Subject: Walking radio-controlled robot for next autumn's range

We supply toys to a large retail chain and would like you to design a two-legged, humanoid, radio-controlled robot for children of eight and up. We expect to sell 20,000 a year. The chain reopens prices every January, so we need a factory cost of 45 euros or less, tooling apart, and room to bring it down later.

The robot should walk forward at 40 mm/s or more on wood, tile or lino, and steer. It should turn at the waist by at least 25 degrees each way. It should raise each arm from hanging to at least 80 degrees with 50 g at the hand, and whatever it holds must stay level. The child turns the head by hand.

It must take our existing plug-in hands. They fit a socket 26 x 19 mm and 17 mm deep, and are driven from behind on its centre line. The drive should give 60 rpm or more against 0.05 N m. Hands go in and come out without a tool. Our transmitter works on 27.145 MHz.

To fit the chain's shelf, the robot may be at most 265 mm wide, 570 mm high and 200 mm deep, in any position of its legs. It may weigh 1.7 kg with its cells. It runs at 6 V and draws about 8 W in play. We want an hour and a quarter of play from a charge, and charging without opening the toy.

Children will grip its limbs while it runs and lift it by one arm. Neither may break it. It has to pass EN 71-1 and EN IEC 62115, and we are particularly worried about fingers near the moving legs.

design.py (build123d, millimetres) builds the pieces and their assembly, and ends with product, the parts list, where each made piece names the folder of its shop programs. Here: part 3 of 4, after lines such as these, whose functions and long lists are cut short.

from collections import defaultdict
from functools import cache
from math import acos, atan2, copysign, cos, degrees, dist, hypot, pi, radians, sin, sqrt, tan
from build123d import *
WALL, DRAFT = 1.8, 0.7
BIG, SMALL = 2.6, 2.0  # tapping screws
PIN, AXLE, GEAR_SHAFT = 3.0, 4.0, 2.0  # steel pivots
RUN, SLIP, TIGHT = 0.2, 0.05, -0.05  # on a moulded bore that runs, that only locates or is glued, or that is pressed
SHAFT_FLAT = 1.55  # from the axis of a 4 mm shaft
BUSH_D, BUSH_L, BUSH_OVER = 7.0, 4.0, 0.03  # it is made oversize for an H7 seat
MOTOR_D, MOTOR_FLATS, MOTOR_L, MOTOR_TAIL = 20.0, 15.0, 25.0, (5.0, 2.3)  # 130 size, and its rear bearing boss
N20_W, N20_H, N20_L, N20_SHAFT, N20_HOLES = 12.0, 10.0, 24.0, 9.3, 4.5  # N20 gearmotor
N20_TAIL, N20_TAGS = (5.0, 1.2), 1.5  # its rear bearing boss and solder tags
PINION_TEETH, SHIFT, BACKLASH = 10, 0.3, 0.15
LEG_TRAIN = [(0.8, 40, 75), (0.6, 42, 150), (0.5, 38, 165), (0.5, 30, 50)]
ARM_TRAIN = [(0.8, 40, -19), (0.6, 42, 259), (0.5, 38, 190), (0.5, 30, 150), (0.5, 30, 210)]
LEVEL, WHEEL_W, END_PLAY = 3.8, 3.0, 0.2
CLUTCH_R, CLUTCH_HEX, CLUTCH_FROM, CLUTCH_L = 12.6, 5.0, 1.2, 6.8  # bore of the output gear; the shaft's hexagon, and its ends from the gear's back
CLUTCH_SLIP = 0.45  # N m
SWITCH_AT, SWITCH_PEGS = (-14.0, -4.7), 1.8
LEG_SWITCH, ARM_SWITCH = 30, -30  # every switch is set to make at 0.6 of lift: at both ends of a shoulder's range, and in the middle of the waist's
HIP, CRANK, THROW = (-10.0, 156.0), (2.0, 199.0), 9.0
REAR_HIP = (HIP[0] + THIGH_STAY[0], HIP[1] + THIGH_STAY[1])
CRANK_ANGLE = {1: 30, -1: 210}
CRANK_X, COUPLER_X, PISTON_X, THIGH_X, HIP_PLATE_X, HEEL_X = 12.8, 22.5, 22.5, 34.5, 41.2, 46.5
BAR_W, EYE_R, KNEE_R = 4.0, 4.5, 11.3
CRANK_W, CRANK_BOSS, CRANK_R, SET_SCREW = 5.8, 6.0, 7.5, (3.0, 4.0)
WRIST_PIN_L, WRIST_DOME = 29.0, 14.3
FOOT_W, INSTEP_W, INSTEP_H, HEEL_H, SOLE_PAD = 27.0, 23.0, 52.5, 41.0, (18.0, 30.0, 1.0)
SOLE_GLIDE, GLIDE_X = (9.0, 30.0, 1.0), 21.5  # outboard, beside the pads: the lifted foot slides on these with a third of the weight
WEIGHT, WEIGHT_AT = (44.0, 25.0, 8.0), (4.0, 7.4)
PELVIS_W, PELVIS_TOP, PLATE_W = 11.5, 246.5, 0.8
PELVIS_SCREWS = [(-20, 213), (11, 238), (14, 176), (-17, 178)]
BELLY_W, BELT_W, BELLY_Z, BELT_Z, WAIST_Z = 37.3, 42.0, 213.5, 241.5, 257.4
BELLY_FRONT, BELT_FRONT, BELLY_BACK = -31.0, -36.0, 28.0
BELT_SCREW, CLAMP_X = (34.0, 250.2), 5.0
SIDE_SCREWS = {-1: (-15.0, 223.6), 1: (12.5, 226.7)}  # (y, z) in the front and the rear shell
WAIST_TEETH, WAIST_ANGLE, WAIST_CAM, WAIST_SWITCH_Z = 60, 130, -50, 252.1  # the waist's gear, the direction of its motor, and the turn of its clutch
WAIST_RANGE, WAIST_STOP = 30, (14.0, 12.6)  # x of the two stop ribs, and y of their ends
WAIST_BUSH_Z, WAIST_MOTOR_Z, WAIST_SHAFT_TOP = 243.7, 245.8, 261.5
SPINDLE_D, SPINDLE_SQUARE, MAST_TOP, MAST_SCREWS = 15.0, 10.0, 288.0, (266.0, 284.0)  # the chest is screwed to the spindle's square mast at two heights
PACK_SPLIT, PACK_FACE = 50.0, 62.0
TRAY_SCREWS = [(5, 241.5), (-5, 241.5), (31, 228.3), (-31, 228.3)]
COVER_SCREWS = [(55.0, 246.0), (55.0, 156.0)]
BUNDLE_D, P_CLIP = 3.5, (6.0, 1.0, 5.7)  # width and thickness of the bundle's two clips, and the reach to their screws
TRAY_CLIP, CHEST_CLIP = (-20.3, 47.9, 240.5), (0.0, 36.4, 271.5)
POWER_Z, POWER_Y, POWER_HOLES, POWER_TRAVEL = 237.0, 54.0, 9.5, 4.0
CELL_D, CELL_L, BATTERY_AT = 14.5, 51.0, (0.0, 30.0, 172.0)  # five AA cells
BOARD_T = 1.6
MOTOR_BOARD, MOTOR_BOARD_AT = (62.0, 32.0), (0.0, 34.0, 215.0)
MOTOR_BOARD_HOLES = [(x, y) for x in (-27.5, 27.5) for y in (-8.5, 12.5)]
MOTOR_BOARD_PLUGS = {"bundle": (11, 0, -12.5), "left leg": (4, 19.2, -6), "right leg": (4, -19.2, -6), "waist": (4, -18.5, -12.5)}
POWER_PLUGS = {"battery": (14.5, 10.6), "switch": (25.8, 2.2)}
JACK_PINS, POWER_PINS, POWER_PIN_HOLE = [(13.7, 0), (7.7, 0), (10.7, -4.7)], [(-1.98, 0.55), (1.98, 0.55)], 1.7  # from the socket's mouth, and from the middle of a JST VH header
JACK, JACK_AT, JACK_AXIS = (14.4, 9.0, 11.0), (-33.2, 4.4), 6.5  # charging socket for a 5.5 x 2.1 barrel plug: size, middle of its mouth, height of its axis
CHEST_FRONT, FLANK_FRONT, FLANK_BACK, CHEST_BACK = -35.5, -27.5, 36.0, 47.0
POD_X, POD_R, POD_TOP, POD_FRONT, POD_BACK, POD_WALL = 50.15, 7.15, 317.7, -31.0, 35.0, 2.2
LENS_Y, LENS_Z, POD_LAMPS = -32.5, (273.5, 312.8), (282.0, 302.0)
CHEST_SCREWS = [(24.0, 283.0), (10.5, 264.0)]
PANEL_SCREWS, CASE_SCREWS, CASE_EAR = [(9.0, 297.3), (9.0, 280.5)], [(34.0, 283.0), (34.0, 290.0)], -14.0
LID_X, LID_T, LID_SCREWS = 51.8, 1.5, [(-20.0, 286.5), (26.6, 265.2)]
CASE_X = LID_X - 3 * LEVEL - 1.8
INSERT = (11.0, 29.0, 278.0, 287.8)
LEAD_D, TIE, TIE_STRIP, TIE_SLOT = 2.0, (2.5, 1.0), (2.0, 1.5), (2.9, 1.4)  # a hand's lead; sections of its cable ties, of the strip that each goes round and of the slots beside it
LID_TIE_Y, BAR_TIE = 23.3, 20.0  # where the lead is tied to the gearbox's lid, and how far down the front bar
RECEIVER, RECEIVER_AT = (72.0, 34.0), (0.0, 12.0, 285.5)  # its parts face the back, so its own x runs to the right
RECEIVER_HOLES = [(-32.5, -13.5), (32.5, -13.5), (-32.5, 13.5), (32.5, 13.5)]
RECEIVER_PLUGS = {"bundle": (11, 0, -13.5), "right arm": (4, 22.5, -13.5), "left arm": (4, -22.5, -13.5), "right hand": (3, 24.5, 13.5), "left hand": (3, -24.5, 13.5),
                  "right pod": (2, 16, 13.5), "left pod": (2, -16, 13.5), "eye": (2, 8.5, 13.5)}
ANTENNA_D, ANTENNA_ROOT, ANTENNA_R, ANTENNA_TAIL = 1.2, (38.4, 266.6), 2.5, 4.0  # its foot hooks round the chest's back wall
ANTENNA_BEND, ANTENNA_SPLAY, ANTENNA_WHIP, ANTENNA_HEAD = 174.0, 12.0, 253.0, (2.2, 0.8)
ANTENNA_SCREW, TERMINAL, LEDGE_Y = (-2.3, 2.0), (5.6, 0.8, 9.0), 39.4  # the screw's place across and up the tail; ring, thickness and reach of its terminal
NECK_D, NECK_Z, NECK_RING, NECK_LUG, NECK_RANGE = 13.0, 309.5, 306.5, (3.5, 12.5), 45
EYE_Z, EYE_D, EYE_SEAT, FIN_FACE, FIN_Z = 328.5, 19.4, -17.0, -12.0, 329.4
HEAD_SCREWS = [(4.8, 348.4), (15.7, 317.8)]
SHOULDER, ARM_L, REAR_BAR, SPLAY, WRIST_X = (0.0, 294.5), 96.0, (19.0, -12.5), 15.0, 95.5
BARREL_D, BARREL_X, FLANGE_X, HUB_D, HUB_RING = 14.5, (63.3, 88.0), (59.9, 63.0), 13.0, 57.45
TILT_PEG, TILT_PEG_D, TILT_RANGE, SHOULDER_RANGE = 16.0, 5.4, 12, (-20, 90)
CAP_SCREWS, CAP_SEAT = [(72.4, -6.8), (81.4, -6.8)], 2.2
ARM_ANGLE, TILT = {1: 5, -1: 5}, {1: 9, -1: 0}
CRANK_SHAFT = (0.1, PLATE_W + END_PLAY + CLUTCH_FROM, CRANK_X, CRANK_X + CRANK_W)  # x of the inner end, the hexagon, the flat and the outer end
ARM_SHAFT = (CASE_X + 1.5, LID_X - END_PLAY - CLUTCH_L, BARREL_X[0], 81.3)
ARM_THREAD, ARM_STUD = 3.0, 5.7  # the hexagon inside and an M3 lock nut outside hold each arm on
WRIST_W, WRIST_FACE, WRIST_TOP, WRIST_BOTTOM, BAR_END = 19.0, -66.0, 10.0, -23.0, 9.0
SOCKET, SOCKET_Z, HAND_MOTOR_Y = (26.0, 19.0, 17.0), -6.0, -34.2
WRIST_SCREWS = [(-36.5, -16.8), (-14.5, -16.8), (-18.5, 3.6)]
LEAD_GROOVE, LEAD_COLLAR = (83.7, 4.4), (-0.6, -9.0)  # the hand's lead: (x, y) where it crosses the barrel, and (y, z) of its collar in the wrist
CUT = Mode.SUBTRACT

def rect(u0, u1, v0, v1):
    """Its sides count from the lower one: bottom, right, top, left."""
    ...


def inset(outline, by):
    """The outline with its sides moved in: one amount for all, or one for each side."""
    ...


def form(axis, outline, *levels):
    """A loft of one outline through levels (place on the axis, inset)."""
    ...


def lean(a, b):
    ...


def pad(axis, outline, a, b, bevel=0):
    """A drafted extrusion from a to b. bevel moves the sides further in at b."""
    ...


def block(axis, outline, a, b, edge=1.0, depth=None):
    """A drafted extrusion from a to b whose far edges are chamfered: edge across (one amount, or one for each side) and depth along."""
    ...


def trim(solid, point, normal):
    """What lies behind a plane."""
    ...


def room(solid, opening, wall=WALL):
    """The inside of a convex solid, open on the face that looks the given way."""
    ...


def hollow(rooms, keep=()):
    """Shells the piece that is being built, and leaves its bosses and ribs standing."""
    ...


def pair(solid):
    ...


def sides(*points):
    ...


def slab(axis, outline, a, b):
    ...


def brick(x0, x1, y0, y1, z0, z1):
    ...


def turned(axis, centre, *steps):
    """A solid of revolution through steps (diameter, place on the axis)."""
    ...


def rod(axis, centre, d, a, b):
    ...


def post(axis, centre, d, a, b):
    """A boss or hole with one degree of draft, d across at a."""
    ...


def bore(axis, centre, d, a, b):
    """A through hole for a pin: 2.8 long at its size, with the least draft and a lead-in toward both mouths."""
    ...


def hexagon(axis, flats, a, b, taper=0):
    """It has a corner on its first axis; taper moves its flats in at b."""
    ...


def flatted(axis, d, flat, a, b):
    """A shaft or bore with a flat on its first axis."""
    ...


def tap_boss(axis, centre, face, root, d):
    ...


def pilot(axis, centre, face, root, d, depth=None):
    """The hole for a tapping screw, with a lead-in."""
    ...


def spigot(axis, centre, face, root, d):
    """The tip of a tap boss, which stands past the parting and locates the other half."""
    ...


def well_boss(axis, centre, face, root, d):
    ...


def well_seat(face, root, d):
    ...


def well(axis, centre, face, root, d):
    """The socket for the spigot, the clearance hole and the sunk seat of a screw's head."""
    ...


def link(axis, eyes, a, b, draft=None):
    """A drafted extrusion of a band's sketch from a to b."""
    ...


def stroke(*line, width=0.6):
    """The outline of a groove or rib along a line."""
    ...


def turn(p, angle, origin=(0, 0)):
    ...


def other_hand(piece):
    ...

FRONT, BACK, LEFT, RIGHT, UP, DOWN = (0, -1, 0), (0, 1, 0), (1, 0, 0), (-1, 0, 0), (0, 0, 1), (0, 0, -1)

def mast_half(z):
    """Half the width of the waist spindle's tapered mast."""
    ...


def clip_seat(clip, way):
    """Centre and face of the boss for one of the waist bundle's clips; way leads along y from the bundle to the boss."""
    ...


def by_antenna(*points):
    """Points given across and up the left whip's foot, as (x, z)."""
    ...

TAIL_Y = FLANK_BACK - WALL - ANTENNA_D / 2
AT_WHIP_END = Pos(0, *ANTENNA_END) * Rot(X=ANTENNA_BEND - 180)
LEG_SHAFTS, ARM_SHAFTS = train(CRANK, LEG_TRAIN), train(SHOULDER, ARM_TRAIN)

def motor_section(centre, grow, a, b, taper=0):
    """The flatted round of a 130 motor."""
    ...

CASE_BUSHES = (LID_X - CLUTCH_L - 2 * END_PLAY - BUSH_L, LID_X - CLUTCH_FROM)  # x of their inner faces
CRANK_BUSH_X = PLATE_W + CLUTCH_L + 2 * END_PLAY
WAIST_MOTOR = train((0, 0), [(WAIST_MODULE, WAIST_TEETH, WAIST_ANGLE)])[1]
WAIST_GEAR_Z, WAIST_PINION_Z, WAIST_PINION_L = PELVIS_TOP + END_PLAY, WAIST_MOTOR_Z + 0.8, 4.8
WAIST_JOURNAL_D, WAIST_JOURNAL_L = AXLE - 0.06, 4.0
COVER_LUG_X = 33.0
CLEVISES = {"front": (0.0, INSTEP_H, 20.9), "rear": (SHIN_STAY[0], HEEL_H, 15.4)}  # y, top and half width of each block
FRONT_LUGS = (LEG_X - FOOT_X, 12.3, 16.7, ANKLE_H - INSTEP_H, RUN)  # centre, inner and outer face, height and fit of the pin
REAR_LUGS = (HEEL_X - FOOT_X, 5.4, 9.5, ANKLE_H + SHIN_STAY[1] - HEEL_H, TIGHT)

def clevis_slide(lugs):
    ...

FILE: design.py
def clevis(lugs, half, plinth):
    """A block that is trapped in the top of the foot, with two lugs."""
    centre, inner, outer, height, _ = lugs
    with BuildPart() as part:
        add([slab("z", rect(-half, half, -7.5, 7.5), -4.2, -2.3), slab("z", rect(-half, half, -5, 5), -2.3, 0)])
        add(pad("z", rect(centre - outer, centre + outer, -4.9, 4.9), 0, plinth))
        for a, b in ((centre - outer, centre - inner), (centre + inner, centre + outer)):
            add(link("x", [(-4.8, 0, 0), (4.8, 0, 0), (0, height, EYE_R)], a - 1, b + 1, 0) & pad("z", rect(a + 0.05, b - 0.05, -6, 6), 0, height + 6))
        add([pad("z", rect(1.8 - half, half - 1.8, -3, 3), -5, -1.6), clevis_slide(lugs)], mode=CUT)
    return part.part


def make_front_clevis():
    return clevis(FRONT_LUGS, CLEVISES["front"][2], 2.4)


def make_rear_clevis():
    return clevis(REAR_LUGS, CLEVISES["rear"][2], 1.2)


def make_foot_weight():
    with BuildPart() as part:
        Box(*WEIGHT)
    return part.part


SOLE_PAD_R = 4.0


def sole_patch(length, width, thickness):
    with BuildPart() as part:
        with BuildSketch():
            RectangleRounded(length, width, SOLE_PAD_R)
        extrude(amount=thickness)
    return part.part


def make_sole_pad():
    return sole_patch(*SOLE_PAD)


def make_sole_glide():
    return sole_patch(*SOLE_GLIDE)


# ---------------------------------------------------------------- arms: each bar hangs from its upper pivot
ARM_TOP = (76.4, -6.0)
ARM_BEND = (WRIST_X - ARM_TOP[0]) / sin(radians(SPLAY))


def splayed(*points):
    """Points given across and down the splayed part of a bar, as (x, z)."""
    return [turn((across, -down), SPLAY, ARM_TOP) for across, down in points]


def splayed_rect(half, top, bottom):
    return splayed((-half, bottom), (half, bottom), (half, top), (-half, top))


ARM_PANEL = splayed((-4.6, 39.6), (4.6, 39.6), (6, 33.4), (8.5, 33), (8.5, 6), (-8.5, 6), (-8.5, 33), (-6, 33.4))
ARM_FACE, BAR_STRIP_Y = -12.0, -8.4
OVERRUN = 9  # degrees that an arm can go past its upper limit switch before its bars meet


def front_bar_slides(side=1):
    hand = (lambda s: s) if side > 0 else (lambda s: s.mirror(Plane.YZ))
    inward, outward = ("-X", "+X")[::side]
    return [(hand(flatted("x", AXLE + TIGHT, SHAFT_FLAT, 40, ARM_SHAFT[3])), inward), (hand(turned("x", (0, 0), (10.3, ARM_SHAFT[3]), (10.5, BARREL_X[1] - 2.8), (10.5, 130))), outward),
            (hand(turned("x", (0, -ARM_L), (PIN + RUN, WRIST_X - 10), (PIN + RUN + 0.8, 130))), outward)]

@cache
def make_front_bar_left():
    x0, x1, end = WRIST_X - BAR_END, WRIST_X + BAR_END, (0, -ARM_L)
    upper = [*splayed((-10.3, 45.5), (10.3, 45.5), (10.3, 3)), (87.2, -2), (65.6, -2), *splayed((-10.3, 0))]
    spine = [(x0, -ARM_L), (x1, -ARM_L), *splayed((9.3, ARM_BEND - 2), (9.3, 30), (-9.3, 30), (-9.3, ARM_BEND + 0.5))]
    lower = splayed_rect(9.2, 30, 72)
    with BuildPart() as part:
        add([rod("x", (0, 0), BARREL_D, 60, 90) & pad("y", rect(*BARREL_X, -8, 8), 0, way * 8) for way in (1, -1)])
        add([block("y", upper, 0, ARM_FACE, [2.6, 0.4, 0.4, 0, 0.4, 0.4], 2.6), pad("y", upper, 0, 4)])
        add([pad("y", spine, 0, -4), pad("y", spine, 0, 4), pad("y", lower, 0, -7)])
        add(rod("x", end, 2 * EYE_R - 0.2, x0 - 1, x1 + 1) & pad("y", rect(x0, x1, -ARM_L - 6, -ARM_L + 1), 0, 5).fuse(pad("y", rect(x0, x1, -ARM_L - 6, -ARM_L + 1), 0, -5)))
        tilt = Pos(ARM_TOP[0], 0, ARM_TOP[1]) * Rot(Y=-SPLAY)
        add([tilt * turned("z", (u, -6.8), (4.4, -44), (4.4, -56.5), (5.2, -57), (5.2, -69.5), (2.4, -70), (2.4, -71)) for u in (-3.9, 3.9)])  # rams
        add([block("y", splayed((u - 1, 71), (u + 1, 71), (u + 1, 53), (u - 1, 53)), -6, -12.6, [0, 0.2, 4, 0.2], 4) for u in (-8.1, 8.1)])
        bracket = [(WRIST_X - 11, -81), (WRIST_X + 11, -81), *splayed((11.5, 70.4), (-9.15, 70.4))]
        add(pad("y", bracket, 0, -9.2))  # bracket at the rams' ends
        pocket = pad("y", [(WRIST_X - 5, -79.4), (WRIST_X + 9.4, -79.4), *splayed((9.9, 72.2), (-4, 72.2))], -11, -4.6)
        add(pocket.cut(pad("y", rect(WRIST_X + 0.4, WRIST_X + 2, -81, -70), -4, -12)), mode=CUT)  # a rib parts the bracket's pocket
        add(slab("y", stroke(*splayed((-9.8, 34.6), (-7.3, 34.9), (-5.8, 41.1), (5.8, 41.1), (7.3, 34.9), (9.8, 34.6)), width=1.2), ARM_FACE + 0.5, ARM_FACE - 0.6))  # rim round the panel's foot
        add([pad("y", splayed((-8.5, 41.5), (8.5, 41.5), (8.5, 6.6), (-8.5, 6.6)), 5, ARM_FACE + 2.6), pad("y", splayed_rect(7.4, 38, 70.4), 5, -5.4)], mode=CUT)
        add(pad("y", [(x0 + 1.8, 5 - ARM_L), (x1 - 1.8, 5 - ARM_L), *splayed((7.3, ARM_BEND - 1.8), (7.3, 68), (-7.3, 68), (-7.3, ARM_BEND + 0.2))], 5, -2.6), mode=CUT)
        add(pad("y", [*splayed((-8.4, 8), (8.4, 8)), (85.2, -5.8), (67.6, -5.8)], 8, -4.6), mode=CUT)
        add(pad("y", [*splayed((-8.6, 4), (8.6, 4)), (85.4, -3.6), (67.4, -3.6)], ARM_FACE - 1, -6.4), mode=CUT)  # pocket under the barrel
        add([slab("y", inset(ARM_PANEL, -0.5), ARM_FACE + 1, -14), rod("y", splayed((0, 44.6))[0], 3, ARM_FACE + 2, -14)], mode=CUT)
        add([s for s, _ in front_bar_slides()] + [pad("y", rect(69, 75.6, -33.4, -21.6), 5, 1.6)], mode=CUT)  # the notch clears the rear bar's boss when the arm is swung back
        (x, y), half = LEAD_GROOVE, TIE_STRIP[0] / 2
        add(pad("y", rect(x - 1.5, x + 1.5, -7, 9), 9, y - LEAD_D / 2), mode=CUT)  # the hand's lead lies in this groove, out of the rear bar's reach
        add(slab("y", splayed_rect(half, BAR_TIE - 3.5, BAR_TIE + 3.5), ARM_FACE + 2, BAR_STRIP_Y))  # and is tied to this strip, behind the panel
        window = lambda a, b: splayed(*((u, BAR_TIE + v) for u, v in rect(a, b, -TIE_SLOT[0] / 2, TIE_SLOT[0] / 2)))
        add([slab("y", window(way * half, way * (half + TIE_SLOT[1])), ARM_FACE, BAR_STRIP_Y + 1) for way in (1, -1)], mode=CUT)
        add(slab("y", window(-half, half), ARM_FACE, BAR_STRIP_Y - TIE_STRIP[1]), mode=CUT)
    return part.part


def make_front_bar_right():
    return other_hand(make_front_bar_left())


def make_arm_panel():
    """Upright, from the top of the splay."""
    outline = [turn((x - ARM_TOP[0], z - ARM_TOP[1]), -SPLAY) for x, z in ARM_PANEL]
    with BuildPart() as part:
        add([block("y", outline, 0, -1.5, 0.3), turned("y", (0, -19.5), (10, -1.4), (9.2, -2.3), (5.5, -3))])
        add([slab("y", rect(-5.2, 5.2, -20, -19), -1.7, -4), slab("y", rect(-2.8, 2.8, -10, -9), -1.1, -2), slab("y", rect(-3, 3, -31, -29.8), -1.1, -2)], mode=CUT)
        add([rod("y", p, 2.8, -1.1, -2) for p in sides((5.4, -9.5))], mode=CUT)
    return part.part


def make_barrel_cap():  # a soft plug over the lock nut
    with BuildPart() as part:
        add(turned("x", (0, 0), (9.9, -2.6), (10.8, -2), (10.8, 0), (9.6, 0.6)))
        add(rod("x", (0, 0), 7.6, -3, -0.7), mode=CUT)
    return part.part


CAP = rect(68.2, 85.6, -10.4, 0)
BAR_CAP_X, STUB_D = (CAP[0][0] + CAP[1][0]) / 2, 5.8


def rear_bar_slide(side=1):
    return turned("x", (0, -ARM_L), (PIN + RUN, side * (WRIST_X - 10)), (PIN + RUN + 0.8, side * 130))


@cache
def make_rear_bar_left():
    x0, x1 = WRIST_X - BAR_END, WRIST_X + BAR_END
    outline = [(x0, -ARM_L - 6), (x1, -ARM_L - 6), *splayed((8.8, ARM_BEND - 1.6), (8.8, 3)), (85.6, 6), (68.2, 6), *splayed((-8.4, 1), (-8.8, ARM_BEND + 0.4))]
    back = [(4.6, -10.7), (6, -15), (9, -27), (7.4, -30.5), (8.2, -32), (10, -43), (11.6, -45.5), (10.6, -55), (10, -55.2), (8.8, -67), (9.2, -67.4), (7.6, -84), (4.4, -ARM_L)]
    side = slab("x", [(0, 0), (0, -10.6), *back, (-4.4, -ARM_L), (-4.4, 0)], 60, 110).fuse(rod("x", (0, -ARM_L), 2 * EYE_R, 60, 110), trim(rod("x", (0, 0), 2 * EYE_R, 60, 110), (0, 0, 0), BACK))
    inside = slab("x", [(-6, -12.5), (3.2, -12.7), (6.8, -26), (5.6, -30.5), (9.4, -46), (5.8, -84), (3.6, 4.8 - ARM_L), (-6, 4.6 - ARM_L)], 60, 110)
    with BuildPart() as part:
        add([pad("y", outline, 0, 13), pad("y", outline, 0, -6)])
        add(side, mode=Mode.INTERSECT)
        add([block("y", splayed((u - 1.3, 27), (u + 1.3, 27), (u + 1.3, 12), (u - 1.3, 12)), 4.5, 11.5, [1.5, 0.3, 9, 0.3], 4) for u in (-7, 7)])  # horns
        raised = slab("x", [(y + 0.7, z) for y, z in back] + [(y - 0.6, z) for y, z in back[::-1]], 60, 110)
        add([raised & pad("y", splayed((-b, low), (b, low), (a, high), (-a, high)), 0, 15) for a, b, high, low in ((3.4, 4.6, 12, 20), (3.8, 3.8, 41.4, 45))])  # panels
        add(inside & pad("y", inset(outline, 1.8), -6, 13), mode=CUT)
        add([post("y", p, 5.4, -4, -6.6) for p in CAP_SCREWS])  # bosses of the cap's screws
        grooves = [splayed((-3.5, s), (3.5, s)) for s in (30, 32.5, 35, 47, 49.5)] + [[*splayed((u, 64), (u, ARM_BEND - 0.13 * u)), (WRIST_X + u, -91)] for u in (-4.6, 0, 4.6)]
        grooves += [splayed((-3.5, 37), (0, 39.6), (3.5, 37)), splayed((-3.8, 10.4), (-3, 7), (3, 7), (3.8, 10.4))]
        skin = slab("x", [(y - 0.45, z) for y, z in back] + [(14, -ARM_L), (14, -10.7)], 60, 110)
        add([slab("y", stroke(*line, width=0.8), 0, 15) & skin for line in grooves], mode=CUT)
        add(rod("x", turn(REAR_BAR, 180 + SHOULDER_RANGE[1] + OVERRUN), BARREL_D + 1, 60, 110), mode=CUT)  # room for the raised arm's barrel
        add([rod("x", (0, 0), STUB_D + RUN, 60, 84), rear_bar_slide()] + [pilot("y", p, 0, -5, BIG, 7) for p in CAP_SCREWS], mode=CUT)
    return part.part


def make_rear_bar_right():
    return other_hand(make_rear_bar_left())


def make_bar_cap():
    half = (CAP[1][0] - CAP[0][0]) / 2
    with BuildPart() as part:
        add([trim(rod("x", (0, 0), 2 * EYE_R, -10, 10), (0, 0, 0), FRONT), slab("y", rect(-10, 10, CAP[0][1], -2), 0, CAP_SEAT)])
        add(pad("y", rect(-half, half, -12, 6), 0, 6), mode=Mode.INTERSECT)
        add([rod("x", (0, 0), STUB_D + RUN, -11, 11)] + [turned("y", (x - BAR_CAP_X, z), (BIG + 0.25, -1), (BIG + 0.25, CAP_SEAT), (6.4, CAP_SEAT), (6.4, 6)) for x, z in CAP_SCREWS], mode=CUT)
    return part.part


@cache
def make_tilt_flange_left():
    """It turns on the shoulder's axis and carries the rear bar's pivot."""
    a, b = FLANGE_X
    with BuildPart() as part:
        add(link("x", [(0, 0, 13), (-21, -6, 4), (-16, -22, 4), (15, -30, 3), (*REAR_BAR, 6.2)], a, b - 1))
        add([turned("x", (0, 0), (25.4, b - 1.1), (24.6, b)), turned("x", (0, 0), (HUB_D - 1, 54.7), (HUB_D - 0.06, 55.3), (HUB_D + 0.08, a + 0.5))])
        add([turned("x", REAR_BAR, (9.8, b - 1.5), (9.7, 65.4), (8.9, 65.4), (8.8, 68), (STUB_D, 68), (STUB_D - 0.3, 83)), post("x", (0, -TILT_PEG), TILT_PEG_D + 0.06, a + 0.5, 55.4)])
        add([turned("x", (0, 0), (10.1, 54), (10.1, 55.9), (AXLE + RUN, 55.9), (AXLE + RUN, 58.5), (AXLE + 0.4, b + 1)), post("x", REAR_BAR, 4.6, a - 1, 66.2)], mode=CUT)
    return part.part


def make_tilt_flange_right():
    return other_hand(make_tilt_flange_left())


WRIST = [(WRIST_FACE, WRIST_BOTTOM), (-7, WRIST_BOTTOM), (-7, 2), (-13, 8), (-24, WRIST_TOP), (WRIST_FACE, WRIST_TOP)]
LATCH_W, LATCH_ROOT, LATCH_LEAF = 4.2, -32.0, (3.6, 5.7)
LATCH_HOOK, LATCH_BITE, LATCH_UNDERCUT = WRIST_FACE + 14, 1.6, 10
LATCH_RIBS = [(LATCH_ROOT, LATCH_ROOT + WALL), (LATCH_ROOT + 6.8, LATCH_ROOT + 6.8 + WALL)]  # they seat the latch's root above and below
TIE_HEAD = (4.4, 3.2)  # across and high


def wrist_half(wells):
    """From the front bar's lower pivot."""
    (width, height, depth), z, face = SOCKET, SOCKET_Z, WRIST_FACE
    skin = block("x", WRIST, 0, WRIST_W, [0.5, 2.5, 1.5, 1, 0.5, 0], 2)
    socket = rect(face - 2, face + depth, z - height / 2, z + height / 2)
    motor = rect(HAND_MOTOR_Y, HAND_MOTOR_Y + N20_L, z - N20_H / 2, z + N20_H / 2)
    keep = [pad("x", inset(socket, -1.9), WRIST_W, 0), pad("x", inset(motor, [-1.7, -4, -1.7, -1.7]), WRIST_W, 0)] + [(well_boss if wells else tap_boss)("x", p, 0, WRIST_W, SMALL) for p in WRIST_SCREWS]
    keep += [pad("x", rect(y - 1.6, y + 1.6, v - 5.5, v + 5.5), WRIST_W, 0) for y, v in WRIST_SCREWS]
    keep += [pad("x", inset(rect(a, b, 0, 9), -lean(0, WRIST_W)), WRIST_W, 0) for a, b in LATCH_RIBS]
    (collar, lead), chamber = LEAD_COLLAR, TIE_HEAD[0] / 2 + 0.15
    wedge = [(-8, WRIST_BOTTOM + 1.4), (6.4, WRIST_BOTTOM + 1.6), (6.4, -19.4), (collar + chamber + WALL, -15), (collar + chamber + WALL, -4.8), (-8, -4.8)]
    cheek = [(-8.4, 2.4, 0), (-8.4, WRIST_BOTTOM + 1, 0), (6, WRIST_BOTTOM + 2, 1), (*REAR_BAR, 5), (0, 0, 5)]
    with BuildPart() as part:
        add([skin, block("x", rect(face, face + 9, z - 7.8, z + 7.8), 0, WRIST_W + 4, [0.4, 2, 0.4, 0], 3)])
        add(link("x", cheek, BAR_END + 0.3, BAR_END + 4.3))
        add([turned("x", p, (7.4, BAR_END + 4), (6.2, WRIST_DOME)) for p in ((0, 0), REAR_BAR)])  # domes round the pins' ends
        add(form("x", rect(-8.6, -6.5, WRIST_BOTTOM + 0.6, 3.2), (0, [0, 0.16, 0, 0]), (BAR_END + 0.8, 0)))  # between the cheeks the draft runs the other way
        add(pad("x", wedge, BAR_END + 0.8, 0))
        add([block("x", rect(a, b, WRIST_BOTTOM - 1.2, WRIST_BOTTOM + 1), 0, WRIST_W - 3, 0.4) for a, b in ((-56, -47), (-34, -20))])  # skids
        hollow([room(skin, RIGHT)], keep)
        add([pad("x", inset(socket, -lean(-1, width / 2) - 0.02), -1, width / 2), pad("x", rect(face - 1, face + 12, z + 4, z + 6), 12, width / 2 + 2)], mode=CUT)  # the socket has its size at the narrow end of its draft
        add([pad("x", inset(motor, -0.15), -1, N20_W / 2 + 0.05), pad("x", inset(motor, 1.2), 5, WRIST_W - WALL)], mode=CUT)
        add([pad("x", rect(face + 2, face + 6.4, z - 5.6, z + 2.2), 12, WRIST_W + 1.8), pad("x", rect(face + 10, face + depth - 1, z - 7.4, z + 2.2), 12, WRIST_W - WALL - 0.6)], mode=CUT)
        add([pad("x", rect(face + depth - 1, face + depth + 2.2, z - 3, z + 3), -1, 4.5), rod("y", (0, z), 4.6, HAND_MOTOR_Y - 2.2, HAND_MOTOR_Y + 1)], mode=CUT)
        solder, front = HAND_MOTOR_Y + N20_L + N20_TAGS + 0.7, collar - chamber - 1.2
        add(pad("x", [(-12, lead - 2.1), (front, lead - 2.1), (front, lead + 2.4), (solder, z + 1.4), (solder, z + 3), (-12, z + 3)], -1, BAR_END + 1.5), mode=CUT)  # room for the motor's tail, tags and solder
        gland = rect(collar - chamber, collar + chamber, lead - LEAD_D / 2 - TIE_HEAD[1] - 0.4, lead + LEAD_D / 2 + TIE[1] + 0.2)
        add([pad("x", gland, -1, chamber), pad("x", inset(gland, [0.2, 0.5, 0.2, 0.5]), 1, BAR_END + 1.5)], mode=CUT)  # the lead's collar is shut in here, with coring behind it
        add([bore("y", (0, lead), LEAD_D + RUN, front, collar + chamber + WALL), pad("x", [(-6.6, -19.8), (4.4, -19.6), (1.8, -15.4), (-6.6, -15.4)], -1, BAR_END + 1.5)], mode=CUT)
        add(pad("x", inset(rect(LATCH_ROOT - 1, LATCH_RIBS[1][1] + 0.6, *LATCH_LEAF), -lean(-1, 0) - TIGHT / 2), -1, LATCH_W + 0.05), mode=CUT)
        add([pad("x", outline, -1, LATCH_W + 0.3) for outline in (rect(face + 2, LATCH_HOOK - 1.2, 5, 12), rect(face + 7, face + depth + 3, 3.2, 7))], mode=CUT)  # channel of the latch
        add([bore("x", p, PIN + TIGHT, BAR_END + 0.3, WRIST_DOME) for p in ((0, 0), REAR_BAR)], mode=CUT)
        add(slab("x", rect(face + 10, face + 11, WRIST_BOTTOM + 0.8, WRIST_TOP - 0.8), WRIST_W - 0.5, WRIST_W + 1), mode=CUT)  # seam behind the socket's frame
        add([slab("x", outline, WRIST_W - 0.6, WRIST_W + 1) for outline in ([(-32, -11), (-20, -11), (-32, 0)], rect(-52, -43, -13, 3))], mode=CUT)
        if wells:
            add([well("x", p, 0, WRIST_W + 0.5, SMALL) for p in WRIST_SCREWS], mode=CUT)
        else:
            add([spigot("x", p, 0, WRIST_W, SMALL) for p in WRIST_SCREWS])
            add([pilot("x", p, -1, WRIST_W, SMALL, 12) for p in WRIST_SCREWS], mode=CUT)
    return part.part


def make_wrist_left_half():
    return wrist_half(True)


def make_wrist_right_half():
    return other_hand(wrist_half(False))


def make_hand_latch():
    """A spring leaf in line with its undercut hook, so that a pull on the hand draws it shut. Its tab is lifted with about 6 N to free the hand;
    0.6 further the leaf meets the wrist's roof. Its root passes through two ribs of both halves, with a block between them that takes the pull."""
    y, (low, high), tip = WRIST_FACE, LATCH_LEAF, SOCKET_Z + SOCKET[1] / 2 - LATCH_BITE
    tab = [(y + 11.4, high), (y + 8.4, 12.6), (y + 2.6, 12.6), (y + 2.6, 10.6), (y + 6.8, 10.6), (y + 8.4, 6), (y + 8.4, low)]
    hook = [(LATCH_HOOK - 1.2, tip), (LATCH_HOOK + (low - tip) * tan(radians(LATCH_UNDERCUT)), tip), (LATCH_HOOK, low)]
    (_, front), (back, end) = LATCH_RIBS
    with BuildPart() as part:
        for outline in (tab + hook + [(end, low), (end, high)], rect(front + SLIP, back - SLIP, low - 1.2, high + 1.2)):
            add([pad("x", outline, 0, way * LATCH_W) for way in (1, -1)])
    return part.part


COUPLING_Z, COUPLING_L = 2.2, 7.2


def make_hand_coupling():
    """Two narrow, pointed dogs: those of a hand slip in beside them wherever the drive has stopped."""
    dog = form("z", rect(1.8, 4.2, -1, 1), (COUPLING_L - 0.5, 0), (COUPLING_L + 1.8, 0.03), (COUPLING_L + 3.3, [0.85, 0.05, 0.85, 0.3]))
    with BuildPart() as part:
        add([turned("z", (0, 0), (8.8, COUPLING_L), (8.7, 5), (6.4, 5), (6.2, 0)), dog, Rot(Z=180) * dog])
        add([flatted("z", PIN + TIGHT, 1, -1, 10), turned("z", (0, 0), (PIN + 0.6, 0), (PIN - 1, 0.6))], mode=CUT)
    return part.part


# ---------------------------------------------------------------- boards
RECEIVER_WINDOWS, WINDOW_D = [(x - RECEIVER_AT[0], z - RECEIVER_AT[2]) for x, z in sides(CHEST_SCREWS[0])], 9.0
BOARD_HOLE = 2.2


def bare_board(size, holes, others, d):
    with BuildPart() as part:
        with BuildSketch():
            Rectangle(*size)
            with Locations(*holes):
                Circle(BOARD_HOLE / 2, mode=CUT)
            with Locations(*others):
                Circle(d / 2, mode=CUT)
        extrude(amount=BOARD_T)
    return part.part


def make_motor_board():
    pins = [turn(p, 0, plug) for plug in POWER_PLUGS.values() for p in POWER_PINS] + [turn(p, 0, JACK_AT) for p in JACK_PINS]
    return bare_board(MOTOR_BOARD, MOTOR_BOARD_HOLES, pins, POWER_PIN_HOLE)


def make_receiver_board():
    return bare_board(RECEIVER, RECEIVER_HOLES, RECEIVER_WINDOWS, WINDOW_D)


# ---------------------------------------------------------------- bought parts
def make_screw(d, length):
    with BuildPart() as part:
        add(turned("z", (0, 0), (0.2 * d, -length), (d, 0.8 * d - length), (d, 0), (1.9 * d, 0), (1.9 * d, 0.48 * d), (1.27 * d, 0.83 * d)))
        add([slab("z", rect(-a * d, a * d, -b * d, b * d), 0.4 * d, d) for a, b in ((0.5, 0.12), (0.12, 0.5))], mode=CUT)
    return part.part


def make_set_screw():
    d, length = SET_SCREW
    with BuildPart() as part:
        add(turned("z", (0, 0), (d - 0.7, -length), (d, 0.35 - length), (d, 0)))
        add(hexagon("z", d / 2, -1.5, 1), mode=CUT)
    return part.part


def make_terminal():
    """Its barrel points along x."""
    d, thickness, reach = TERMINAL
    with BuildPart() as part:
        add([rod("z", (0, 0), d, 0, thickness), brick(0, reach - 3, -1, 1, 0, thickness), rod("x", (0, 1.1), 2.2, reach - 4, reach)])
        add(rod("z", (0, 0), SMALL + 0.2, -1, 2), mode=CUT)
    return part.part


def make_lock_nut():
    with BuildPart() as part:
        with BuildSketch():
            RegularPolygon(2.75, 6, major_radius=False)
        extrude(amount=2.4)
        add(turned("z", (0, 0), (5.2, 2.4), (5.2, 3.6), (4.4, 4)))
        add(rod("z", (0, 0), ARM_THREAD, -1, 5), mode=CUT)
    return part.part


def make_ring(inner, outer, length):
    with BuildPart() as part:
        add(rod("z", (0, 0), outer, 0, length))
        add(rod("z", (0, 0), inner, -1, length + 1), mode=CUT)
    return part.part


def make_dowel(d, length):
    with BuildPart() as part:
        add(turned("z", (0, 0), (0.8 * d, 0), (d, 0.1 * d), (d, length - 0.1 * d), (0.8 * d, length)))
    return part.part


def make_clip(groove, outer):
    with BuildPart() as part:
        add(make_ring(groove, outer, 0.6))
        add(slab("z", [(0, -0.4 * groove), (4, -0.53 * groove), (4, 0.53 * groove), (0, 0.4 * groove)], -1, 1), mode=CUT)
    return part.part


def make_bundle_clip():
    """A P-clip round the z axis; its doubled tab points along x, with its back toward y."""
    width, thickness, reach = P_CLIP
    back = BUNDLE_D / 2 + thickness
    with BuildPart() as part:
        add([rod("z", (0, 0), 2 * back, -width / 2, width / 2), brick(0, reach + 2.8, back - 2 * thickness, back, -width / 2, width / 2)])
        add([rod("z", (0, 0), BUNDLE_D, -width, width), rod("y", (reach, 0), BIG + 0.3, 0, back + 1)], mode=CUT)
    return part.part


def make_tie(strip=None):
    """A cable tie, drawn tight round a lead on the z axis and, with strip, round the strip on its -y side too."""
    (width, thickness), (head, height), r = TIE, TIE_HEAD, LEAD_D / 2
    band = lambda grow, half: link("z", [(-strip[0] / 2, -r - strip[1], grow), (strip[0] / 2, -r - strip[1], grow), (0, 0, r + grow)], -half, half, 0) if strip else rod("z", (0, 0), 2 * (r + grow), -half, half)
    with BuildPart() as part:
        add([band(thickness, width / 2), brick(-head / 2, head / 2, r + 0.2, r + 0.2 + height, -head / 2, head / 2)])
        add(band(0, width), mode=CUT)
    return part.part


def make_o_ring(inner, cord):
    with BuildPart() as part:
        Torus((inner + cord) / 2, cord / 2)
    return part.part


def make_lamp():
    with BuildPart() as part:
        add(turned("z", (0, 0), (3.8, 0), (3.8, 1), (3, 1), (3, 5.16)))
        fillet(part.edges().sort_by(Axis.Z)[-1], 1.4)
        add([brick(x - 0.25, x + 0.25, -0.25, 0.25, -4, 0) for x in (-1.25, 1.25)])
    return part.part


def make_motor_can():
    """Its face is at x = 0 and its shaft points to -x."""
    with BuildPart() as part:
        add([motor_section((0, 0), 0, 0, MOTOR_L), rod("x", (0, 0), 6, -1.5, 0), rod("x", (0, 0), MOTOR_TAIL[0], MOTOR_L, MOTOR_L + MOTOR_TAIL[1])])
        add([brick(21, 23, 9, 11.5, z - 0.2, z + 0.2) for z in (-2, 2)])  # terminals
        add(rod("x", (0, 0), GEAR_SHAFT + 0.06, -2, 20), mode=CUT)
    return part.part


def make_motor_rotor():
    with BuildPart() as part:
        add(rod("x", (0, 0), GEAR_SHAFT, -5.6, 19.9))
    return part.part


def make_gearmotor_case():
    """Its face is at z = 0 and its shaft points up."""
    with BuildPart() as part:
        add(rod("z", (0, 0), N20_W, -N20_L, -9) & brick(-7, 7, -N20_H / 2, N20_H / 2, -N20_L, 0))
        add([brick(-N20_W / 2, N20_W / 2, -N20_H / 2, N20_H / 2, -9, 0), rod("z", (0, 0), 4, 0, 0.7)])
        add([rod("z", (0, 0), N20_TAIL[0], -N20_L, -N20_L - N20_TAIL[1]), *pair(brick(4.35, 4.65, -0.75, 0.75, -N20_L - N20_TAGS, -N20_L))])
        add([rod("z", (0, 0), PIN + 0.06, -6, 1)] + [rod("z", p, 1.6, -3.2, 1) for p in sides((N20_HOLES, 0))], mode=CUT)
    return part.part


def make_gearmotor_shaft():
    with BuildPart() as part:
        add([rod("z", (0, 0), PIN, -5.9, 2), flatted("z", PIN, 1, 2, N20_SHAFT)])
    return part.part


def make_switch_base():
    """In a gear train's frame: the cam's axis is x."""
    u, v = SWITCH_AT
    with BuildPart() as part:
        add(brick(-1.6, 1.6, u - 3.5, u + 3.5, v - 2.2, v + 2.2))
        add([rod("x", (u + k * SWITCH_PEGS, v), 1.6 + SLIP, -2, 2) for k in (1, -1)], mode=CUT)
    return part.part


def make_switch_leaf():
    u, v = SWITCH_AT
    with BuildPart() as part:
        add(brick(-1.2, 1.2, u + 3.5, 2.5, v - 0.1, v + 0.1))
    return part.part


def make_power_switch():
    with BuildPart() as part:
        add([brick(-6.8, 6.8, -7, 0, -3.5, 3.5), brick(-11.5, 11.5, 0, 0.6, -3.5, 3.5)] + [brick(x - 0.2, x + 0.2, -10, -7, -1, 1) for x in (-4, 0, 4)])
        add([rod("y", p, SMALL + 0.25, -1, 1) for p in sides((POWER_HOLES, 0))] + [brick(-1.5 - POWER_TRAVEL / 2, 1.5 + POWER_TRAVEL / 2, -3, 1, -1.55, 1.55)], mode=CUT)
    return part.part


def make_power_lever():
    with BuildPart() as part:
        add(brick(-1.5, 1.5, -2.95, 7.4, -1.5, 1.5))
    return part.part


def make_battery():
    """Five AA cells in shrink wrap, three and two."""
    r, row = CELL_D / 2, CELL_D * sin(radians(60))
    with BuildPart() as part:
        add(link("x", [(r, CELL_D, r), (r, -CELL_D, r), (r + row, -r, r), (r + row, r, r)], -CELL_L / 2, CELL_L / 2, 0))
    return part.part


PLUG_H, POWER_PLUG_H = 8.0, 16.5


def make_connector(ways):
    """A JST PH header with its keyed plug."""
    with BuildPart() as part:
        add([brick(-ways - 0.95, ways + 0.95, -2.25, 2.25, 0, 6), brick(-ways - 0.4, ways + 0.4, -1.6, 1.6, 6, PLUG_H), brick(-0.8, 0.8, 1.5, 2.2, 6, 7.4)])
    return part.part


def make_power_connector():
    """A JST VH header with its keyed, latching plug."""
    with BuildPart() as part:
        add([brick(-3.93, 3.93, -4.25, 4.25, 0, 3.2), brick(-3.93, 3.93, -4.25, 2.5, 3.2, POWER_PLUG_H), brick(-2, 2, 2.5, 4.25, 3.2, 13)])
    return part.part


def make_charging_socket():
    """Its mouth is at x = 0."""
    length, width, height = JACK
    with BuildPart() as part:
        add([brick(0, 3.5, -width / 2, width / 2, 0, height), brick(3.5, length, -width / 2, width / 2, 0, JACK_AXIS), rod("x", (0, JACK_AXIS), width - 1, 3.5, length)])
        add(rod("x", (0, JACK_AXIS), 6.3, -1, 9.5).cut(rod("x", (0, JACK_AXIS), 2, 1, 10)), mode=CUT)
    return part.part


# ---------------------------------------------------------------- where each copy stands, what it moves with, and how it goes in
PLACES, BODIES = defaultdict(list), defaultdict(list, pelvis=[])
JOINS, JOINTS, LOOPS, COUPLES, DRIVES, STOPS, BENDS, LIMBS, TOOLS, CABLES = ([] for _ in range(10))
HAND = {1: "left", -1: "right"}
SCREWS = {(BIG, 8): "Screw 2.6x8", (BIG, 10): "Screw 2.6x10", (BIG, 16): "Screw 2.6x16", (SMALL, 6): "Screw 2x6"}
HOME = Location()


def put(piece, body, place=HOME, joins=()):
    PLACES[piece].append(place)
    name = f"{piece}-{len(PLACES[piece])}"
    BODIES[body].append(name)
    JOINS.extend([name, other, how] for other, how in joins)
    return name


def aim(point, way):
    """A place whose z axis points the given way."""
    return Location(Plane(origin=point, z_dir=way, x_dir=(0, 1, 0) if abs(way[0]) > 0.5 else (1, 0, 0)))


def on_x(x, centre, angle=0, way=1):
    """A place on an axis along x: turned by angle, and end for end if way is -1."""
    return Pos(x, *centre) * Rot(X=angle) * Rot(Y=90 - 90 * way)


def at(place, *point):
    return [round(v, 3) for v in (place * Pos(*point)).position]


def toward(place, way):
    return [round(v, 4) for v in (place * Pos(*way)).position - place.position]


def screws(body, points, way, d=BIG, length=8, place=HOME):
    return [put(SCREWS[d, length], body, place * aim(p, way)) for p in points]


def step(copies, way=None, travel=60, **more):
    return {"put": [copies] if isinstance(copies, str) else copies, **({"from": list(way), "travel": travel} if way else {}), **more}


def group(name, steps, way, travel=60):
    """Steps on the bench, and the step that brings the result in."""
    return [{"group": name, "steps": steps}, step("@" + name, way, travel)]


def hinge(name, on, moves, point, axis=RIGHT, **more):
    JOINTS.append({"name": name, "type": "hinge", "on": on, "moves": moves, "at": list(point), "axis": list(axis), **more})


def meshing(angle, teeth, other_teeth, way):
    """The angle of a gear that lies the given way from one that stands at angle."""
    return way + 180 - (180 - teeth * (way - angle)) / other_teeth


def gear_train(name, side, frame, output, stages, shafts, plate, way, angle, shaft, case, switch_angle):
    """Output gear, clutch, compound gears, switch and motor of one drive. way leads from the plate at x = plate into the case."""
    x, out = lambda depth: side * plate + way * depth, (-way, 0, 0)
    parts = {"clutch": put("Clutch", output, on_x(x(END_PLAY), shafts[0], angle, way), [(shaft, "press")])}
    parts["output"] = driver = put("Output gear", output, on_x(x(END_PLAY), shafts[0], angle, way))
    switch = on_x(x(2 * LEVEL - 1.6), shafts[0], switch_angle)
    parts["switch"] = [put("Cam switch base", frame, switch, [(case, "glue")]), put("Cam switch leaf", frame, switch)]
    BENDS.append([parts["switch"][1], parts["clutch"]])
    gears, joint = [("Third gear", 2 * LEVEL, -1), ("Second gear", END_PLAY, 1), ("First gear", 2 * LEVEL, -1), ("First gear", 3 * LEVEL, -1)], name
    parts["gears"] = []
    for k, (_, teeth, direction) in enumerate(stages, 1):
        angle, body = meshing(angle, teeth, PINION_TEETH, direction), f"{name} gear {k}" if k < len(stages) else f"{name} rotor"
        if k < len(stages):
            piece, depth, facing = gears[k - 1]
            follower = put(piece, body, on_x(x(depth), shafts[k], angle, way * facing))
            parts["gears"].append(follower)
        else:
            face = (k - 2) * LEVEL + 1.8
            can = put("Motor can", frame, on_x(x(face), shafts[k], 0, way), [(case, "press")])
            rotor = put("Motor rotor", body, on_x(x(face), shafts[k], 0, way))
            follower = put("Motor pinion", body, on_x(x(face - 1.7), shafts[k], angle, -way), [(rotor, "press")])
            parts["motor"] = group(f"{name} motor", [step([can, rotor]), step(follower, out, 10)], (way, 0, 0), 30)
            parts["by"] = [can, rotor]
        hinge(body, frame, body, (x(LEVEL), *shafts[k]))
        COUPLES.append({"follows": body, "drive": joint, "ratio": -teeth / PINION_TEETH, "between": [follower, driver]})
        joint, driver = body, follower
    return parts


def gearmotor(frame, rotor, place, angle=0):
    return [put("Gearmotor case", frame, place), put("Gearmotor shaft", rotor, place * Rot(Z=angle))]


def connectors(board, body, place, plugs):
    return [put(f"Connector {ways}-way", body, place * Pos(x, y, BOARD_T), [(board, "solder")]) for ways, x, y in plugs.values()]


def build_pelvis():
    """Both trains are stacked, greased, on shafts that stand fast in the centre plate; a half closes over each."""
    halves = {1: put("Pelvis left", "pelvis"), -1: put("Pelvis right", "pelvis")}
    plate = put("Centre plate", "pelvis")
    centre_bush = put("Bush", "pelvis", aim((-BUSH_L / 2, *CRANK), LEFT), [(plate, "press")])
    pins = [put("Gear shaft 2x20", "pelvis", aim((-10, *p), LEFT), [(plate, "press")]) for p in LEG_SHAFTS[1:-1]]
    steps, motors = [step(plate), step(centre_bush, LEFT, 10), step(pins, LEFT, 25)], []
    for side in (1, -1):
        name, angle, out, inward = f"{HAND[side]} crank", CRANK_ANGLE[side], (side, 0, 0), (-side, 0, 0)
        shaft = put("Crank shaft", name, on_x(side * CRANK_SHAFT[0], CRANK, angle + 180, side))
        bush = put("Bush", "pelvis", aim((side * CRANK_BUSH_X, *CRANK), out), [(halves[side], "press")])
        hinge(name, "pelvis", name, (side * CRANK_X, *CRANK))
        parts = gear_train(name, side, "pelvis", name, LEG_TRAIN, LEG_SHAFTS, PLATE_W, side, angle, shaft, halves[side], LEG_SWITCH)
        DRIVES.append({"joint": name, "by": parts["by"], "rated": 0.3, "peak": CLUTCH_SLIP, "speed": 240})  # 191.5 to 1; the speed is that of walking, at 0.13 N m
        third, second, first = parts["gears"]
        steps += [step(parts["output"], out, 30), *group(f"{name} shaft", [step(shaft), step(parts["clutch"], out, 20)], out, 30)]  # a jig clocks the cam to the shaft's flat
        steps += [step(gear, out, 30) for gear in (second, third, first)]
        if side < 0:
            steps += [step(put("Bush", "pelvis", Pos(0, 0, WAIST_BUSH_Z)), out, 20)]
        steps += group(f"{HAND[side]} pelvis half", [step(halves[side]), step(bush, inward, 20), step(parts["switch"], inward, 20)], out, 40)
        motors += parts["motor"]
    steps += [step(screws("pelvis", [(well_seat(PLATE_W, PELVIS_W, BIG), *p) for p in PELVIS_SCREWS], LEFT, BIG, 10), LEFT, 30), *motors]
    steps += [step(put("Pelvis ribs", "pelvis", HOME, [(half, "glue") for half in halves.values()]), FRONT, 20)]
    return steps + [step([put("Hip axle", "pelvis", Pos(0, *p)) for p in (HIP, REAR_HIP)], LEFT, 70)]

def build_abdomen():
    """The waist has the clutch and switch of the other drives. The cam closes the switch as the chest passes the middle.
    The motor is stood in its corner of the pelvis, and the rear shell shuts it in."""
    rear, front = put("Abdomen rear", "pelvis"), put("Abdomen front", "pelvis")
    upright = lambda z, angle: Pos(0, 0, z) * Rot(Z=angle) * Rot(Y=-90)
    place, angle = Pos(*WAIST_MOTOR, WAIST_MOTOR_Z), meshing(90 + WAIST_CAM, WAIST_TEETH, PINION_TEETH, WAIST_ANGLE)
    motor = gearmotor("pelvis", "waist rotor", place, angle)
    shaft = put("Waist shaft", "chest", upright(WAIST_GEAR_Z + CLUTCH_FROM - WAIST_JOURNAL_L, WAIST_CAM))
    spindle, gear = put("Waist spindle", "chest", HOME, [(shaft, "press")]), put("Waist gear", "chest", upright(WAIST_GEAR_Z, WAIST_CAM))
    clutch = put("Clutch", "chest", upright(WAIST_GEAR_Z, WAIST_CAM), [(shaft, "press")])
    switch = [put("Cam switch base", "pelvis", upright(WAIST_SWITCH_Z, 180), [(rear, "glue")]), put("Cam switch leaf", "pelvis", upright(WAIST_SWITCH_Z, 180))]
    BENDS.append([switch[1], clutch])
    pinion = put("Waist pinion", "waist rotor", Pos(*WAIST_MOTOR, WAIST_PINION_Z) * Rot(Z=angle), [(motor[1], "press")])
    hinge("waist", "pelvis", "chest", (0, 0, WAIST_Z), UP, range=[-WAIST_RANGE, WAIST_RANGE])
    STOPS.extend({"joint": "waist", "at": end * WAIST_RANGE, "between": [spindle, shell]} for end, shell in ((1, rear), (-1, front)))
    hinge("waist rotor", "pelvis", "waist rotor", at(place, 0, 0, 0), UP)
    COUPLES.append({"follows": "waist rotor", "drive": "waist", "ratio": -WAIST_TEETH / PINION_TEETH, "between": [pinion, gear]})
    DRIVES.append({"joint": "waist", "by": motor, "rated": 0.15, "peak": CLUTCH_SLIP, "speed": 80})  # 900 to 1
    trim_parts = [step(put(piece, "pelvis", HOME, [(front, "glue")]), FRONT, 15) for piece in ("Belly plate", "Belly grille")]
    steps = group("waist motor", [step(motor), step(pinion, UP, 15)], UP, 35) + [step(gear, UP, 15)]
    steps += group("waist spindle", [step(spindle), step(shaft, DOWN, 15), step(clutch, DOWN, 20)], UP, 20)
    steps += group("abdomen rear", [step(rear), step(switch, FRONT, 30)], BACK, 60) + group("abdomen front", [step(front), *trim_parts], FRONT, 60)
    steps += [step(screws("pelvis", [(x, well_seat(0, 1, BIG), z) for x, z in sides(BELT_SCREW)], BACK), BACK, 45)]
    return steps + [step(screws("pelvis", [(side * (BELLY_W - lean(0, y) + 0.02), y, z) for y, z in SIDE_SCREWS.values()], (side, 0, 0)), (side, 0, 0), 15) for side in (1, -1)]


MOTOR_BOARD_PLACE, RECEIVER_PLACE = Pos(*MOTOR_BOARD_AT) * Rot(X=-90), Pos(*RECEIVER_AT) * Rot(Z=180) * Rot(X=90)


def build_bundle_clip(body, clip, way):
    """way leads along y from the bundle to the clip's boss."""
    ((x, z), face), out = clip_seat(clip, way), (0, -way, 0)
    return [step(put("Bundle clip", body, Pos(*clip) * Rot(X=90 - 90 * way)), out, 45), step(screws(body, [(x, face - way * 2 * P_CLIP[1], z)], out), out, 45)]


def build_back_pack():
    """Gives the steps up to the battery, and those that follow when the waist bundle is plugged in."""
    tray, cover = put("Back tray", "pelvis"), put("Back cover", "pelvis")
    board = put("Motor board", "pelvis", MOTOR_BOARD_PLACE)
    switch = put("Power switch", "pelvis", Pos(0, POWER_Y, POWER_Z))
    lever = put("Power switch lever", "power", Pos(0, POWER_Y, POWER_Z))
    knob = put("Power knob", "power", Pos(0, PACK_FACE - WALL - 0.2, POWER_Z), [(lever, "press")])
    JOINTS.append({"name": "power", "type": "slide", "on": "pelvis", "moves": "power", "at": [0, POWER_Y, POWER_Z], "axis": list(RIGHT), "range": [-POWER_TRAVEL / 2, POWER_TRAVEL / 2], "holds_by": [switch, lever]})
    STOPS.extend({"joint": "power", "at": end * POWER_TRAVEL / 2, "between": [lever, switch]} for end in (1, -1))
    steps = [step(tray, BACK), step(screws("pelvis", [(x, BELLY_BACK + WALL, z) for x, z in TRAY_SCREWS], BACK), BACK, 45)]
    soldered = lambda piece, p: put(piece, "pelvis", MOTOR_BOARD_PLACE * Pos(*p, BOARD_T), [(board, "solder")])
    sockets = connectors(board, "pelvis", MOTOR_BOARD_PLACE, MOTOR_BOARD_PLUGS) + [soldered("Power connector", p) for p in POWER_PLUGS.values()] + [soldered("Charging socket", JACK_AT)]
    steps += group("motor board", [step(board), step(sockets, BACK, 20)], BACK, 40)
    steps += [step(screws("pelvis", [(x, y, BOARD_T) for x, y in MOTOR_BOARD_HOLES], UP, SMALL, 6, MOTOR_BOARD_PLACE), BACK, 40), step([switch, lever], BACK, 25)]
    steps += [step(screws("pelvis", [(x, POWER_Y + 0.6, z) for x, z in sides((POWER_HOLES, POWER_Z))], BACK, SMALL, 6), BACK, 25)]
    steps += [step(put("Battery", "pelvis", Pos(*BATTERY_AT)), BACK, 45)]
    last = build_bundle_clip("pelvis", TRAY_CLIP, -1) + [step(knob, BACK, 15)]
    last += group("back cover", [step(cover), step(put("Back shield", "pelvis", HOME, [(cover, "glue")]), BACK, 15)], BACK, 40)
    return steps, last + [step(screws("pelvis", [(side * (COVER_LUG_X + 1.8), *p) for p in COVER_SCREWS], (side, 0, 0), SMALL, 6), (side, 0, 0), 20) for side in (1, -1)]


def build_head():
    front, rear = put("Head front", "head"), put("Head rear", "head")
    lamp = put("Lamp", "head", aim((0, EYE_SEAT + 2.6, EYE_Z), FRONT), [(front, "glue")])
    glazing = [put("Eye lens", "head", Pos(0, EYE_SEAT, EYE_Z), [(front, "glue")])]
    glazing += [put("Fin window", "head", Pos(0, FIN_FACE + 0.7, FIN_Z) * Rot(Y=angle), [(front, "glue")]) for angle in (0, 180)]
    ring = put("Neck O-ring", "chest", Pos(0, 0, NECK_RING))
    hinge("neck", "chest", "head", (0, 0, NECK_Z), UP, range=[-NECK_RANGE, NECK_RANGE], holds_by=[ring, front])
    STOPS.extend({"joint": "neck", "at": end * NECK_RANGE, "between": [front, "Chest front-1"]} for end in (1, -1))
    held = screws("head", [(x, well_seat(0, 1, SMALL), z) for x, z in sides(*HEAD_SCREWS)], BACK, SMALL, 6)
    return group("head", [step(front), step(lamp, BACK, 25), step(glazing, FRONT, 15), step(rear, BACK, 30), step(held, BACK, 35), step(ring, in_place="opened")], BACK, 50)


def build_shoulder_gearbox(side):
    hand, out, inward = HAND[side], (side, 0, 0), (-side, 0, 0)
    case, lid, name, angle = put(f"Shoulder case {hand}", "chest"), put(f"Shoulder lid {hand}", "chest"), f"{hand} shoulder", -ARM_ANGLE[side]
    shaft = put("Shoulder shaft", f"{hand} arm", on_x(side * ARM_SHAFT[0], SHOULDER, angle, side))
    inner = put("Bush", "chest", aim((side * CASE_BUSHES[0], *SHOULDER), out), [(case, "press")])
    outer = put("Bush", "chest", aim((side * CASE_BUSHES[1], *SHOULDER), out), [(lid, "press")])
    pins = [put("Gear shaft 2x16", "chest", aim((side * (CASE_X + 0.05), *p), out), [(case, "press")]) for p in ARM_SHAFTS[1:-1]]
    hinge(name, "chest", f"{hand} arm", (side * BARREL_X[0], *SHOULDER), range=[end - ARM_ANGLE[side] for end in SHOULDER_RANGE], after={f"{hand} forearm tilt": 0})
    parts = gear_train(name, side, "chest", f"{hand} arm", ARM_TRAIN, ARM_SHAFTS, LID_X, -side, angle, shaft, case, ARM_SWITCH)
    DRIVES.append({"joint": name, "by": parts["by"], "rated": 0.3, "peak": CLUTCH_SLIP, "speed": 80})  # 574.6 to 1
    third, second, first, extra = parts["gears"]
    steps = [step(case), step(inner, out, 20), step(parts["switch"], out, 20), step(pins, out, 25), *(step(gear, out, 25) for gear in (extra, first, third, second))]
    steps += group(f"{name} shaft", [step(shaft), step(parts["clutch"], inward, 20)], out, 25) + [step(parts["output"], out, 45)]
    steps += group(f"{name} lid", [step(lid), step(outer, inward, 10)], out, 50)
    steps += [step(screws("chest", [(side * CASE_X, *p) for p in LID_SCREWS], inward, SMALL, 6), inward, 15), *parts["motor"]]
    held = screws("chest", [(side * x, CASE_EAR + 1.85, z) for x, z in CASE_SCREWS], BACK, SMALL, 6)
    return group(f"{name} gearbox", steps, BACK, 60) + [step(held, BACK, 60)], (shaft, lid)


def build_antenna(side):
    """The whip hooks round the wall from below; a screw draws the lead's ring terminal down on its tail, under its toe."""
    place = Pos(side * ANTENNA_ROOT[0], TAIL_Y, ANTENNA_ROOT[1]) * Rot(Y=side * ANTENNA_SPLAY)
    whip = put("Antenna", "chest", place)
    tip = put("Antenna tip", "chest", place * AT_WHIP_END, [(whip, "overmould")])
    (x, z), = by_antenna(ANTENNA_SCREW)
    clamp = aim((side * x, TAIL_Y - ANTENNA_D / 2, z), FRONT)
    terminal = put("Ring terminal", "chest", clamp * Rot(Z=90 + side * 110))
    steps = [{"group": f"{HAND[side]} antenna", "steps": [step(whip), step(tip, toward(place * AT_WHIP_END, UP), 15)]}]
    steps += [step(f"@{HAND[side]} antenna", path=[[18 * v for v in toward(place, DOWN)], [0, 30, 0]])]
    return steps + [step(terminal, FRONT, 40), step(screws("chest", [(0, 0, TERMINAL[1])], UP, SMALL, 6, clamp), FRONT, 40)]


def build_chest():
    """Head, arms and receiver go on the front shell, and their leads are plugged in from behind while it is open.
    Only the antennas' leads and the waist bundle run to the rear shell; their loops let it stand 55 off until they are connected."""
    front, rear = put("Chest front", "chest"), put("Chest rear", "chest")
    bench, gearboxes = [step(front)], {}
    for side in (1, -1):
        lamps = [put("Lamp", "chest", aim((side * POD_X, LENS_Y + WALL + 1, z), FRONT), [(front, "glue")]) for z in POD_LAMPS]
        lens = put("Pod lens", "chest", Pos(side * POD_X, LENS_Y, sum(LENS_Z) / 2), [(front, "glue")])
        held = screws("chest", [(side * x, CHEST_FRONT + WALL, z) for x, z in PANEL_SCREWS], BACK, SMALL, 6)
        bench += [step(lamps, BACK, 45), step(lens, FRONT, 15), step(put(f"Chest panel {HAND[side]}", "chest"), FRONT, 20), step(held, BACK, 45)]
    for side in (1, -1):
        steps, gearboxes[side] = build_shoulder_gearbox(side)
        bench += steps
    board = put("Receiver board", "chest", RECEIVER_PLACE)
    steps = group("chest front", bench, FRONT, 80) + [step(screws("chest", [(0, mast_half(z) + 0.02, z) for z in MAST_SCREWS], BACK, BIG, 16), BACK, 30)]
    steps += build_head() + build_arm(1, *gearboxes[1]) + build_arm(-1, *gearboxes[-1])
    steps += group("receiver", [step(board), step(connectors(board, "chest", RECEIVER_PLACE, RECEIVER_PLUGS), BACK, 15)], BACK, 45)
    steps += [step(screws("chest", [(x, y, BOARD_T) for x, y in RECEIVER_HOLES], UP, SMALL, 6, RECEIVER_PLACE), BACK, 40)]
    steps += group("chest rear", [step(rear), *build_antenna(1), *build_antenna(-1), *build_bundle_clip("chest", CHEST_CLIP, 1)], BACK, 70)
    steps += [step(screws("chest", [(x, well_seat(0, 1, BIG), z) for x, z in sides(*CHEST_SCREWS)], BACK), BACK, 60)]
    for side in (1, -1):
        insert = put("Rear insert", "chest", Pos(side * sum(INSERT[:2]) / 2, CHEST_BACK - 0.7, sum(INSERT[2:]) / 2), [(rear, "glue")])  # peel-off tape: a screw lies under it
        steps += [step(insert, BACK, 10)]
    return steps


def arm_places(side):
    """Front bar, tilt flange, rear bar and wrist."""
    swing, tilt = -ARM_ANGLE[side], -TILT[side]
    return on_x(0, SHOULDER, swing), on_x(0, SHOULDER, tilt), on_x(0, turn(REAR_BAR, tilt, SHOULDER), swing), on_x(side * WRIST_X, turn((0, -ARM_L), swing, SHOULDER), tilt)
